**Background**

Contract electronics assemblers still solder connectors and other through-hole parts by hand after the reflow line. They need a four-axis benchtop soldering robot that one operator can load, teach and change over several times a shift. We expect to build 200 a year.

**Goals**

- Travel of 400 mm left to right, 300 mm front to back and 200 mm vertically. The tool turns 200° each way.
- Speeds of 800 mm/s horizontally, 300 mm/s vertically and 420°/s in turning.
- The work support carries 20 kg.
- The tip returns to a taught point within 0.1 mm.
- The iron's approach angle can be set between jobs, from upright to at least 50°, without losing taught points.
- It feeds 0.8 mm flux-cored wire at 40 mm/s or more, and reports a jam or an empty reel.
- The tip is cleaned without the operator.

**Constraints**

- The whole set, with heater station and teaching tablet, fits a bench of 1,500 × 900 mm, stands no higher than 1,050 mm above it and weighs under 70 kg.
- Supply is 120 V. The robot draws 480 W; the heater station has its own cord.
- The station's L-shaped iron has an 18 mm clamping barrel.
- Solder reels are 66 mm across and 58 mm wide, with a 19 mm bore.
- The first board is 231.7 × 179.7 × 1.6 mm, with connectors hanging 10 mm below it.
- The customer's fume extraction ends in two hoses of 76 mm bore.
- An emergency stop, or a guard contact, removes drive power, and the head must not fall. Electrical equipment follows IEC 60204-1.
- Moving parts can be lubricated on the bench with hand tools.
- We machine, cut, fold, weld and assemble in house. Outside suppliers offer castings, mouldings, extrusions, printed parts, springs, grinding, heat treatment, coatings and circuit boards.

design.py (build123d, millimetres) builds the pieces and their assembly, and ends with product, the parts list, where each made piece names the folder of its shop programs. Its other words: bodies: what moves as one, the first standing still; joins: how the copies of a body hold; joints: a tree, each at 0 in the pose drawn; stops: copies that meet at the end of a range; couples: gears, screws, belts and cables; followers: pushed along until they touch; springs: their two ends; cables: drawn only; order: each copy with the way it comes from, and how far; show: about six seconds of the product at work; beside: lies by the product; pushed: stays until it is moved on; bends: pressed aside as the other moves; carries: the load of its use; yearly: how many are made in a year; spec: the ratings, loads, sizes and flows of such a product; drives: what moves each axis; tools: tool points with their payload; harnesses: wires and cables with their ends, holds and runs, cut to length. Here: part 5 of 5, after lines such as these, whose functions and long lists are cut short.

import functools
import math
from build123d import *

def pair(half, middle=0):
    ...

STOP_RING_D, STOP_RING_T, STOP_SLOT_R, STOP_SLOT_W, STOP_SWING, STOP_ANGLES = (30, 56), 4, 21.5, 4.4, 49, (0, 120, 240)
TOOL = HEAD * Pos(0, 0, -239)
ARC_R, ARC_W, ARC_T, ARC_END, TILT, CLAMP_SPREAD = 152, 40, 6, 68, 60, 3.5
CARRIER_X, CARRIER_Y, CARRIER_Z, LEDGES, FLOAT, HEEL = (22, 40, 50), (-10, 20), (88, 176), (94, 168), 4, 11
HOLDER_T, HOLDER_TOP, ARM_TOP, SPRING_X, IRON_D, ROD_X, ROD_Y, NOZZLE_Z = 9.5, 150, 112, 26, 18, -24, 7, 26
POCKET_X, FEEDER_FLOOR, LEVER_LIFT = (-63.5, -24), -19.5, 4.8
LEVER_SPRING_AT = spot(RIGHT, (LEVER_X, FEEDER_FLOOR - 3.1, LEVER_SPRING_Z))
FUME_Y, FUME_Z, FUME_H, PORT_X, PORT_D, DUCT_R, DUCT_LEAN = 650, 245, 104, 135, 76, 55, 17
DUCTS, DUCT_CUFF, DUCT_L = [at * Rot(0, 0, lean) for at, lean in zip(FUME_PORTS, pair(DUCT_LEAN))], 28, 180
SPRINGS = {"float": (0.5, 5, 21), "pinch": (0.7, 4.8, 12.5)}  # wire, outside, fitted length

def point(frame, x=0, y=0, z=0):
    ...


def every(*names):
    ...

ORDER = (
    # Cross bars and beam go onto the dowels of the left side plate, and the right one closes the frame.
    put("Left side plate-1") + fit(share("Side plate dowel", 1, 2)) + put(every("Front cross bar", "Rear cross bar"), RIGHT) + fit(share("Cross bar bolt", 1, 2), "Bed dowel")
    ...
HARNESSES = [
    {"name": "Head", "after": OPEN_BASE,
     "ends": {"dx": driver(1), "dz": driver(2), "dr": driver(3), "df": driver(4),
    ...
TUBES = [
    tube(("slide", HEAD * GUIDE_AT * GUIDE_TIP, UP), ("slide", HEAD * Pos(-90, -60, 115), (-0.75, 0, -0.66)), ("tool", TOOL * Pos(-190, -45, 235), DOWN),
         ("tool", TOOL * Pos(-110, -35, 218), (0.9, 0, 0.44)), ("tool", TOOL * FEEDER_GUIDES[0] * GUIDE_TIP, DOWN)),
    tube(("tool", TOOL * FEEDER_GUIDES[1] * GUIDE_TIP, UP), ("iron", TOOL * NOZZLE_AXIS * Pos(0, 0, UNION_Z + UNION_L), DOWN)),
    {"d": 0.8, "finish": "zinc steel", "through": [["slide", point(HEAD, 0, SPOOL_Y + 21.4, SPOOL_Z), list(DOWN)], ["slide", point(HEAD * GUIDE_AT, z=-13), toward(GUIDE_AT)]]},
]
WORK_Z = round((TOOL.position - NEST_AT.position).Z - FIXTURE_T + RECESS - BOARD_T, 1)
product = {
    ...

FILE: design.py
    "stops": [{"joint": "tilt", "at": 0, "between": ["Tilt clamp screw-1", "Arc plate-1"]},
              {"joint": "tilt", "at": TILT, "between": ["Tilt clamp screw-2", "Arc plate-1"]},
              {"joint": "float", "at": 0, "between": ["Iron holder-1", "Iron carrier-1"]},
              {"joint": "float", "at": FLOAT, "between": ["Iron holder-1", "Float stop screw-1"]},
              {"joint": "pinch lever", "at": 0, "between": ["Pinch roller-1", "Feed roller-1"]},
              {"joint": "pinch lever", "at": LEVER_LIFT, "between": ["Release pin-1", "Feeder lid-1"]},
              *({"joint": "stop ring", "at": at, "between": ["R stop ring-1", "Shoulder screw, thread lock-3"]} for at in pair(STOP_SWING))],
    "followers": [{"joint": "stop ring", "between": ["R stop ring-1", "R stop pin-1"], "pushed": True}],
    "bends": [[f"Bristles-{k}", "Tip cartridge-1"] for k in (1, 2)],
    "springs": [{"copy": "Float spring-1", "from": ["iron", point(TOOL, SPRING_X, 0, HOLDER_TOP - 3)], "to": ["carrier", point(TOOL, SPRING_X, 0, LEDGES[1])]},
                {"copy": "Pinch spring-1", "from": ["pinch lever", point(TOOL * LEVER_SPRING_AT)], "to": ["tool", point(TOOL * LEVER_SPRING_AT, z=SPRINGS["pinch"][2])]}],
    "harnesses": HARNESSES, "cables": TUBES, "order": ORDER,
    "show": [{"move": {"X": 208.2, "Y": 35, "R": 45}, "seconds": 1}, {"move": {"Z": WORK_Z}, "seconds": 0.7}, {"move": {"feed": 120, "sensing wheel": 215, "spool": 45}, "seconds": 0.4},
             {"move": {"Z": 120}, "seconds": 0.3}, {"move": {"X": 352.2, "Y": 105, "R": -110}, "seconds": 0.8}, {"move": {"Z": WORK_Z}, "seconds": 0.3},
             {"move": {"Y": -35, "feed": 480, "sensing wheel": 860, "spool": 180}, "seconds": 1, "steady": True}, {"move": {"Z": 60}, "seconds": 0.4},
             {"move": {"X": 52, "Y": 0, "R": 180}, "seconds": 0.9}, {"move": {"Z": 142}, "seconds": 0.4},
             {"move": {"brush 1": -720, "brush 2": 720}, "seconds": 0.5, "steady": True}, {"move": {"Z": 0}, "seconds": 0.6}],
    "carries": [{"on": ["Table-1"], "newtons": 200}],
    # The station stands on the bench; the tablet arm is bolted to it, and its joints stand as set
    "beside": every("Heater station", "Station fascia", "Station display", "Tablet arm foot", "Tablet lower arm", "Tablet upper arm", "Tablet cradle", "Tablet"),
    # About 50 kg for the robot and 4 for the station; tablet, arm, fixture and fume intake are an estimate of 7.
    "spec": {"grams": 61000, "volts": 120, "watts": 480,
             "hot": {"Tip cartridge-1": 500, "Heater station-1": 45},  # the only heater is in the tip; the station feeds it and just runs warm
             "flows": [{"of": "air", "bar": 0.02, "in": point(at, z=2), "out": point(at, 0, DUCT_R + DUCT_L - 3, DUCT_CUFF + DUCT_R), "bore": 70} for at in DUCTS]},
}
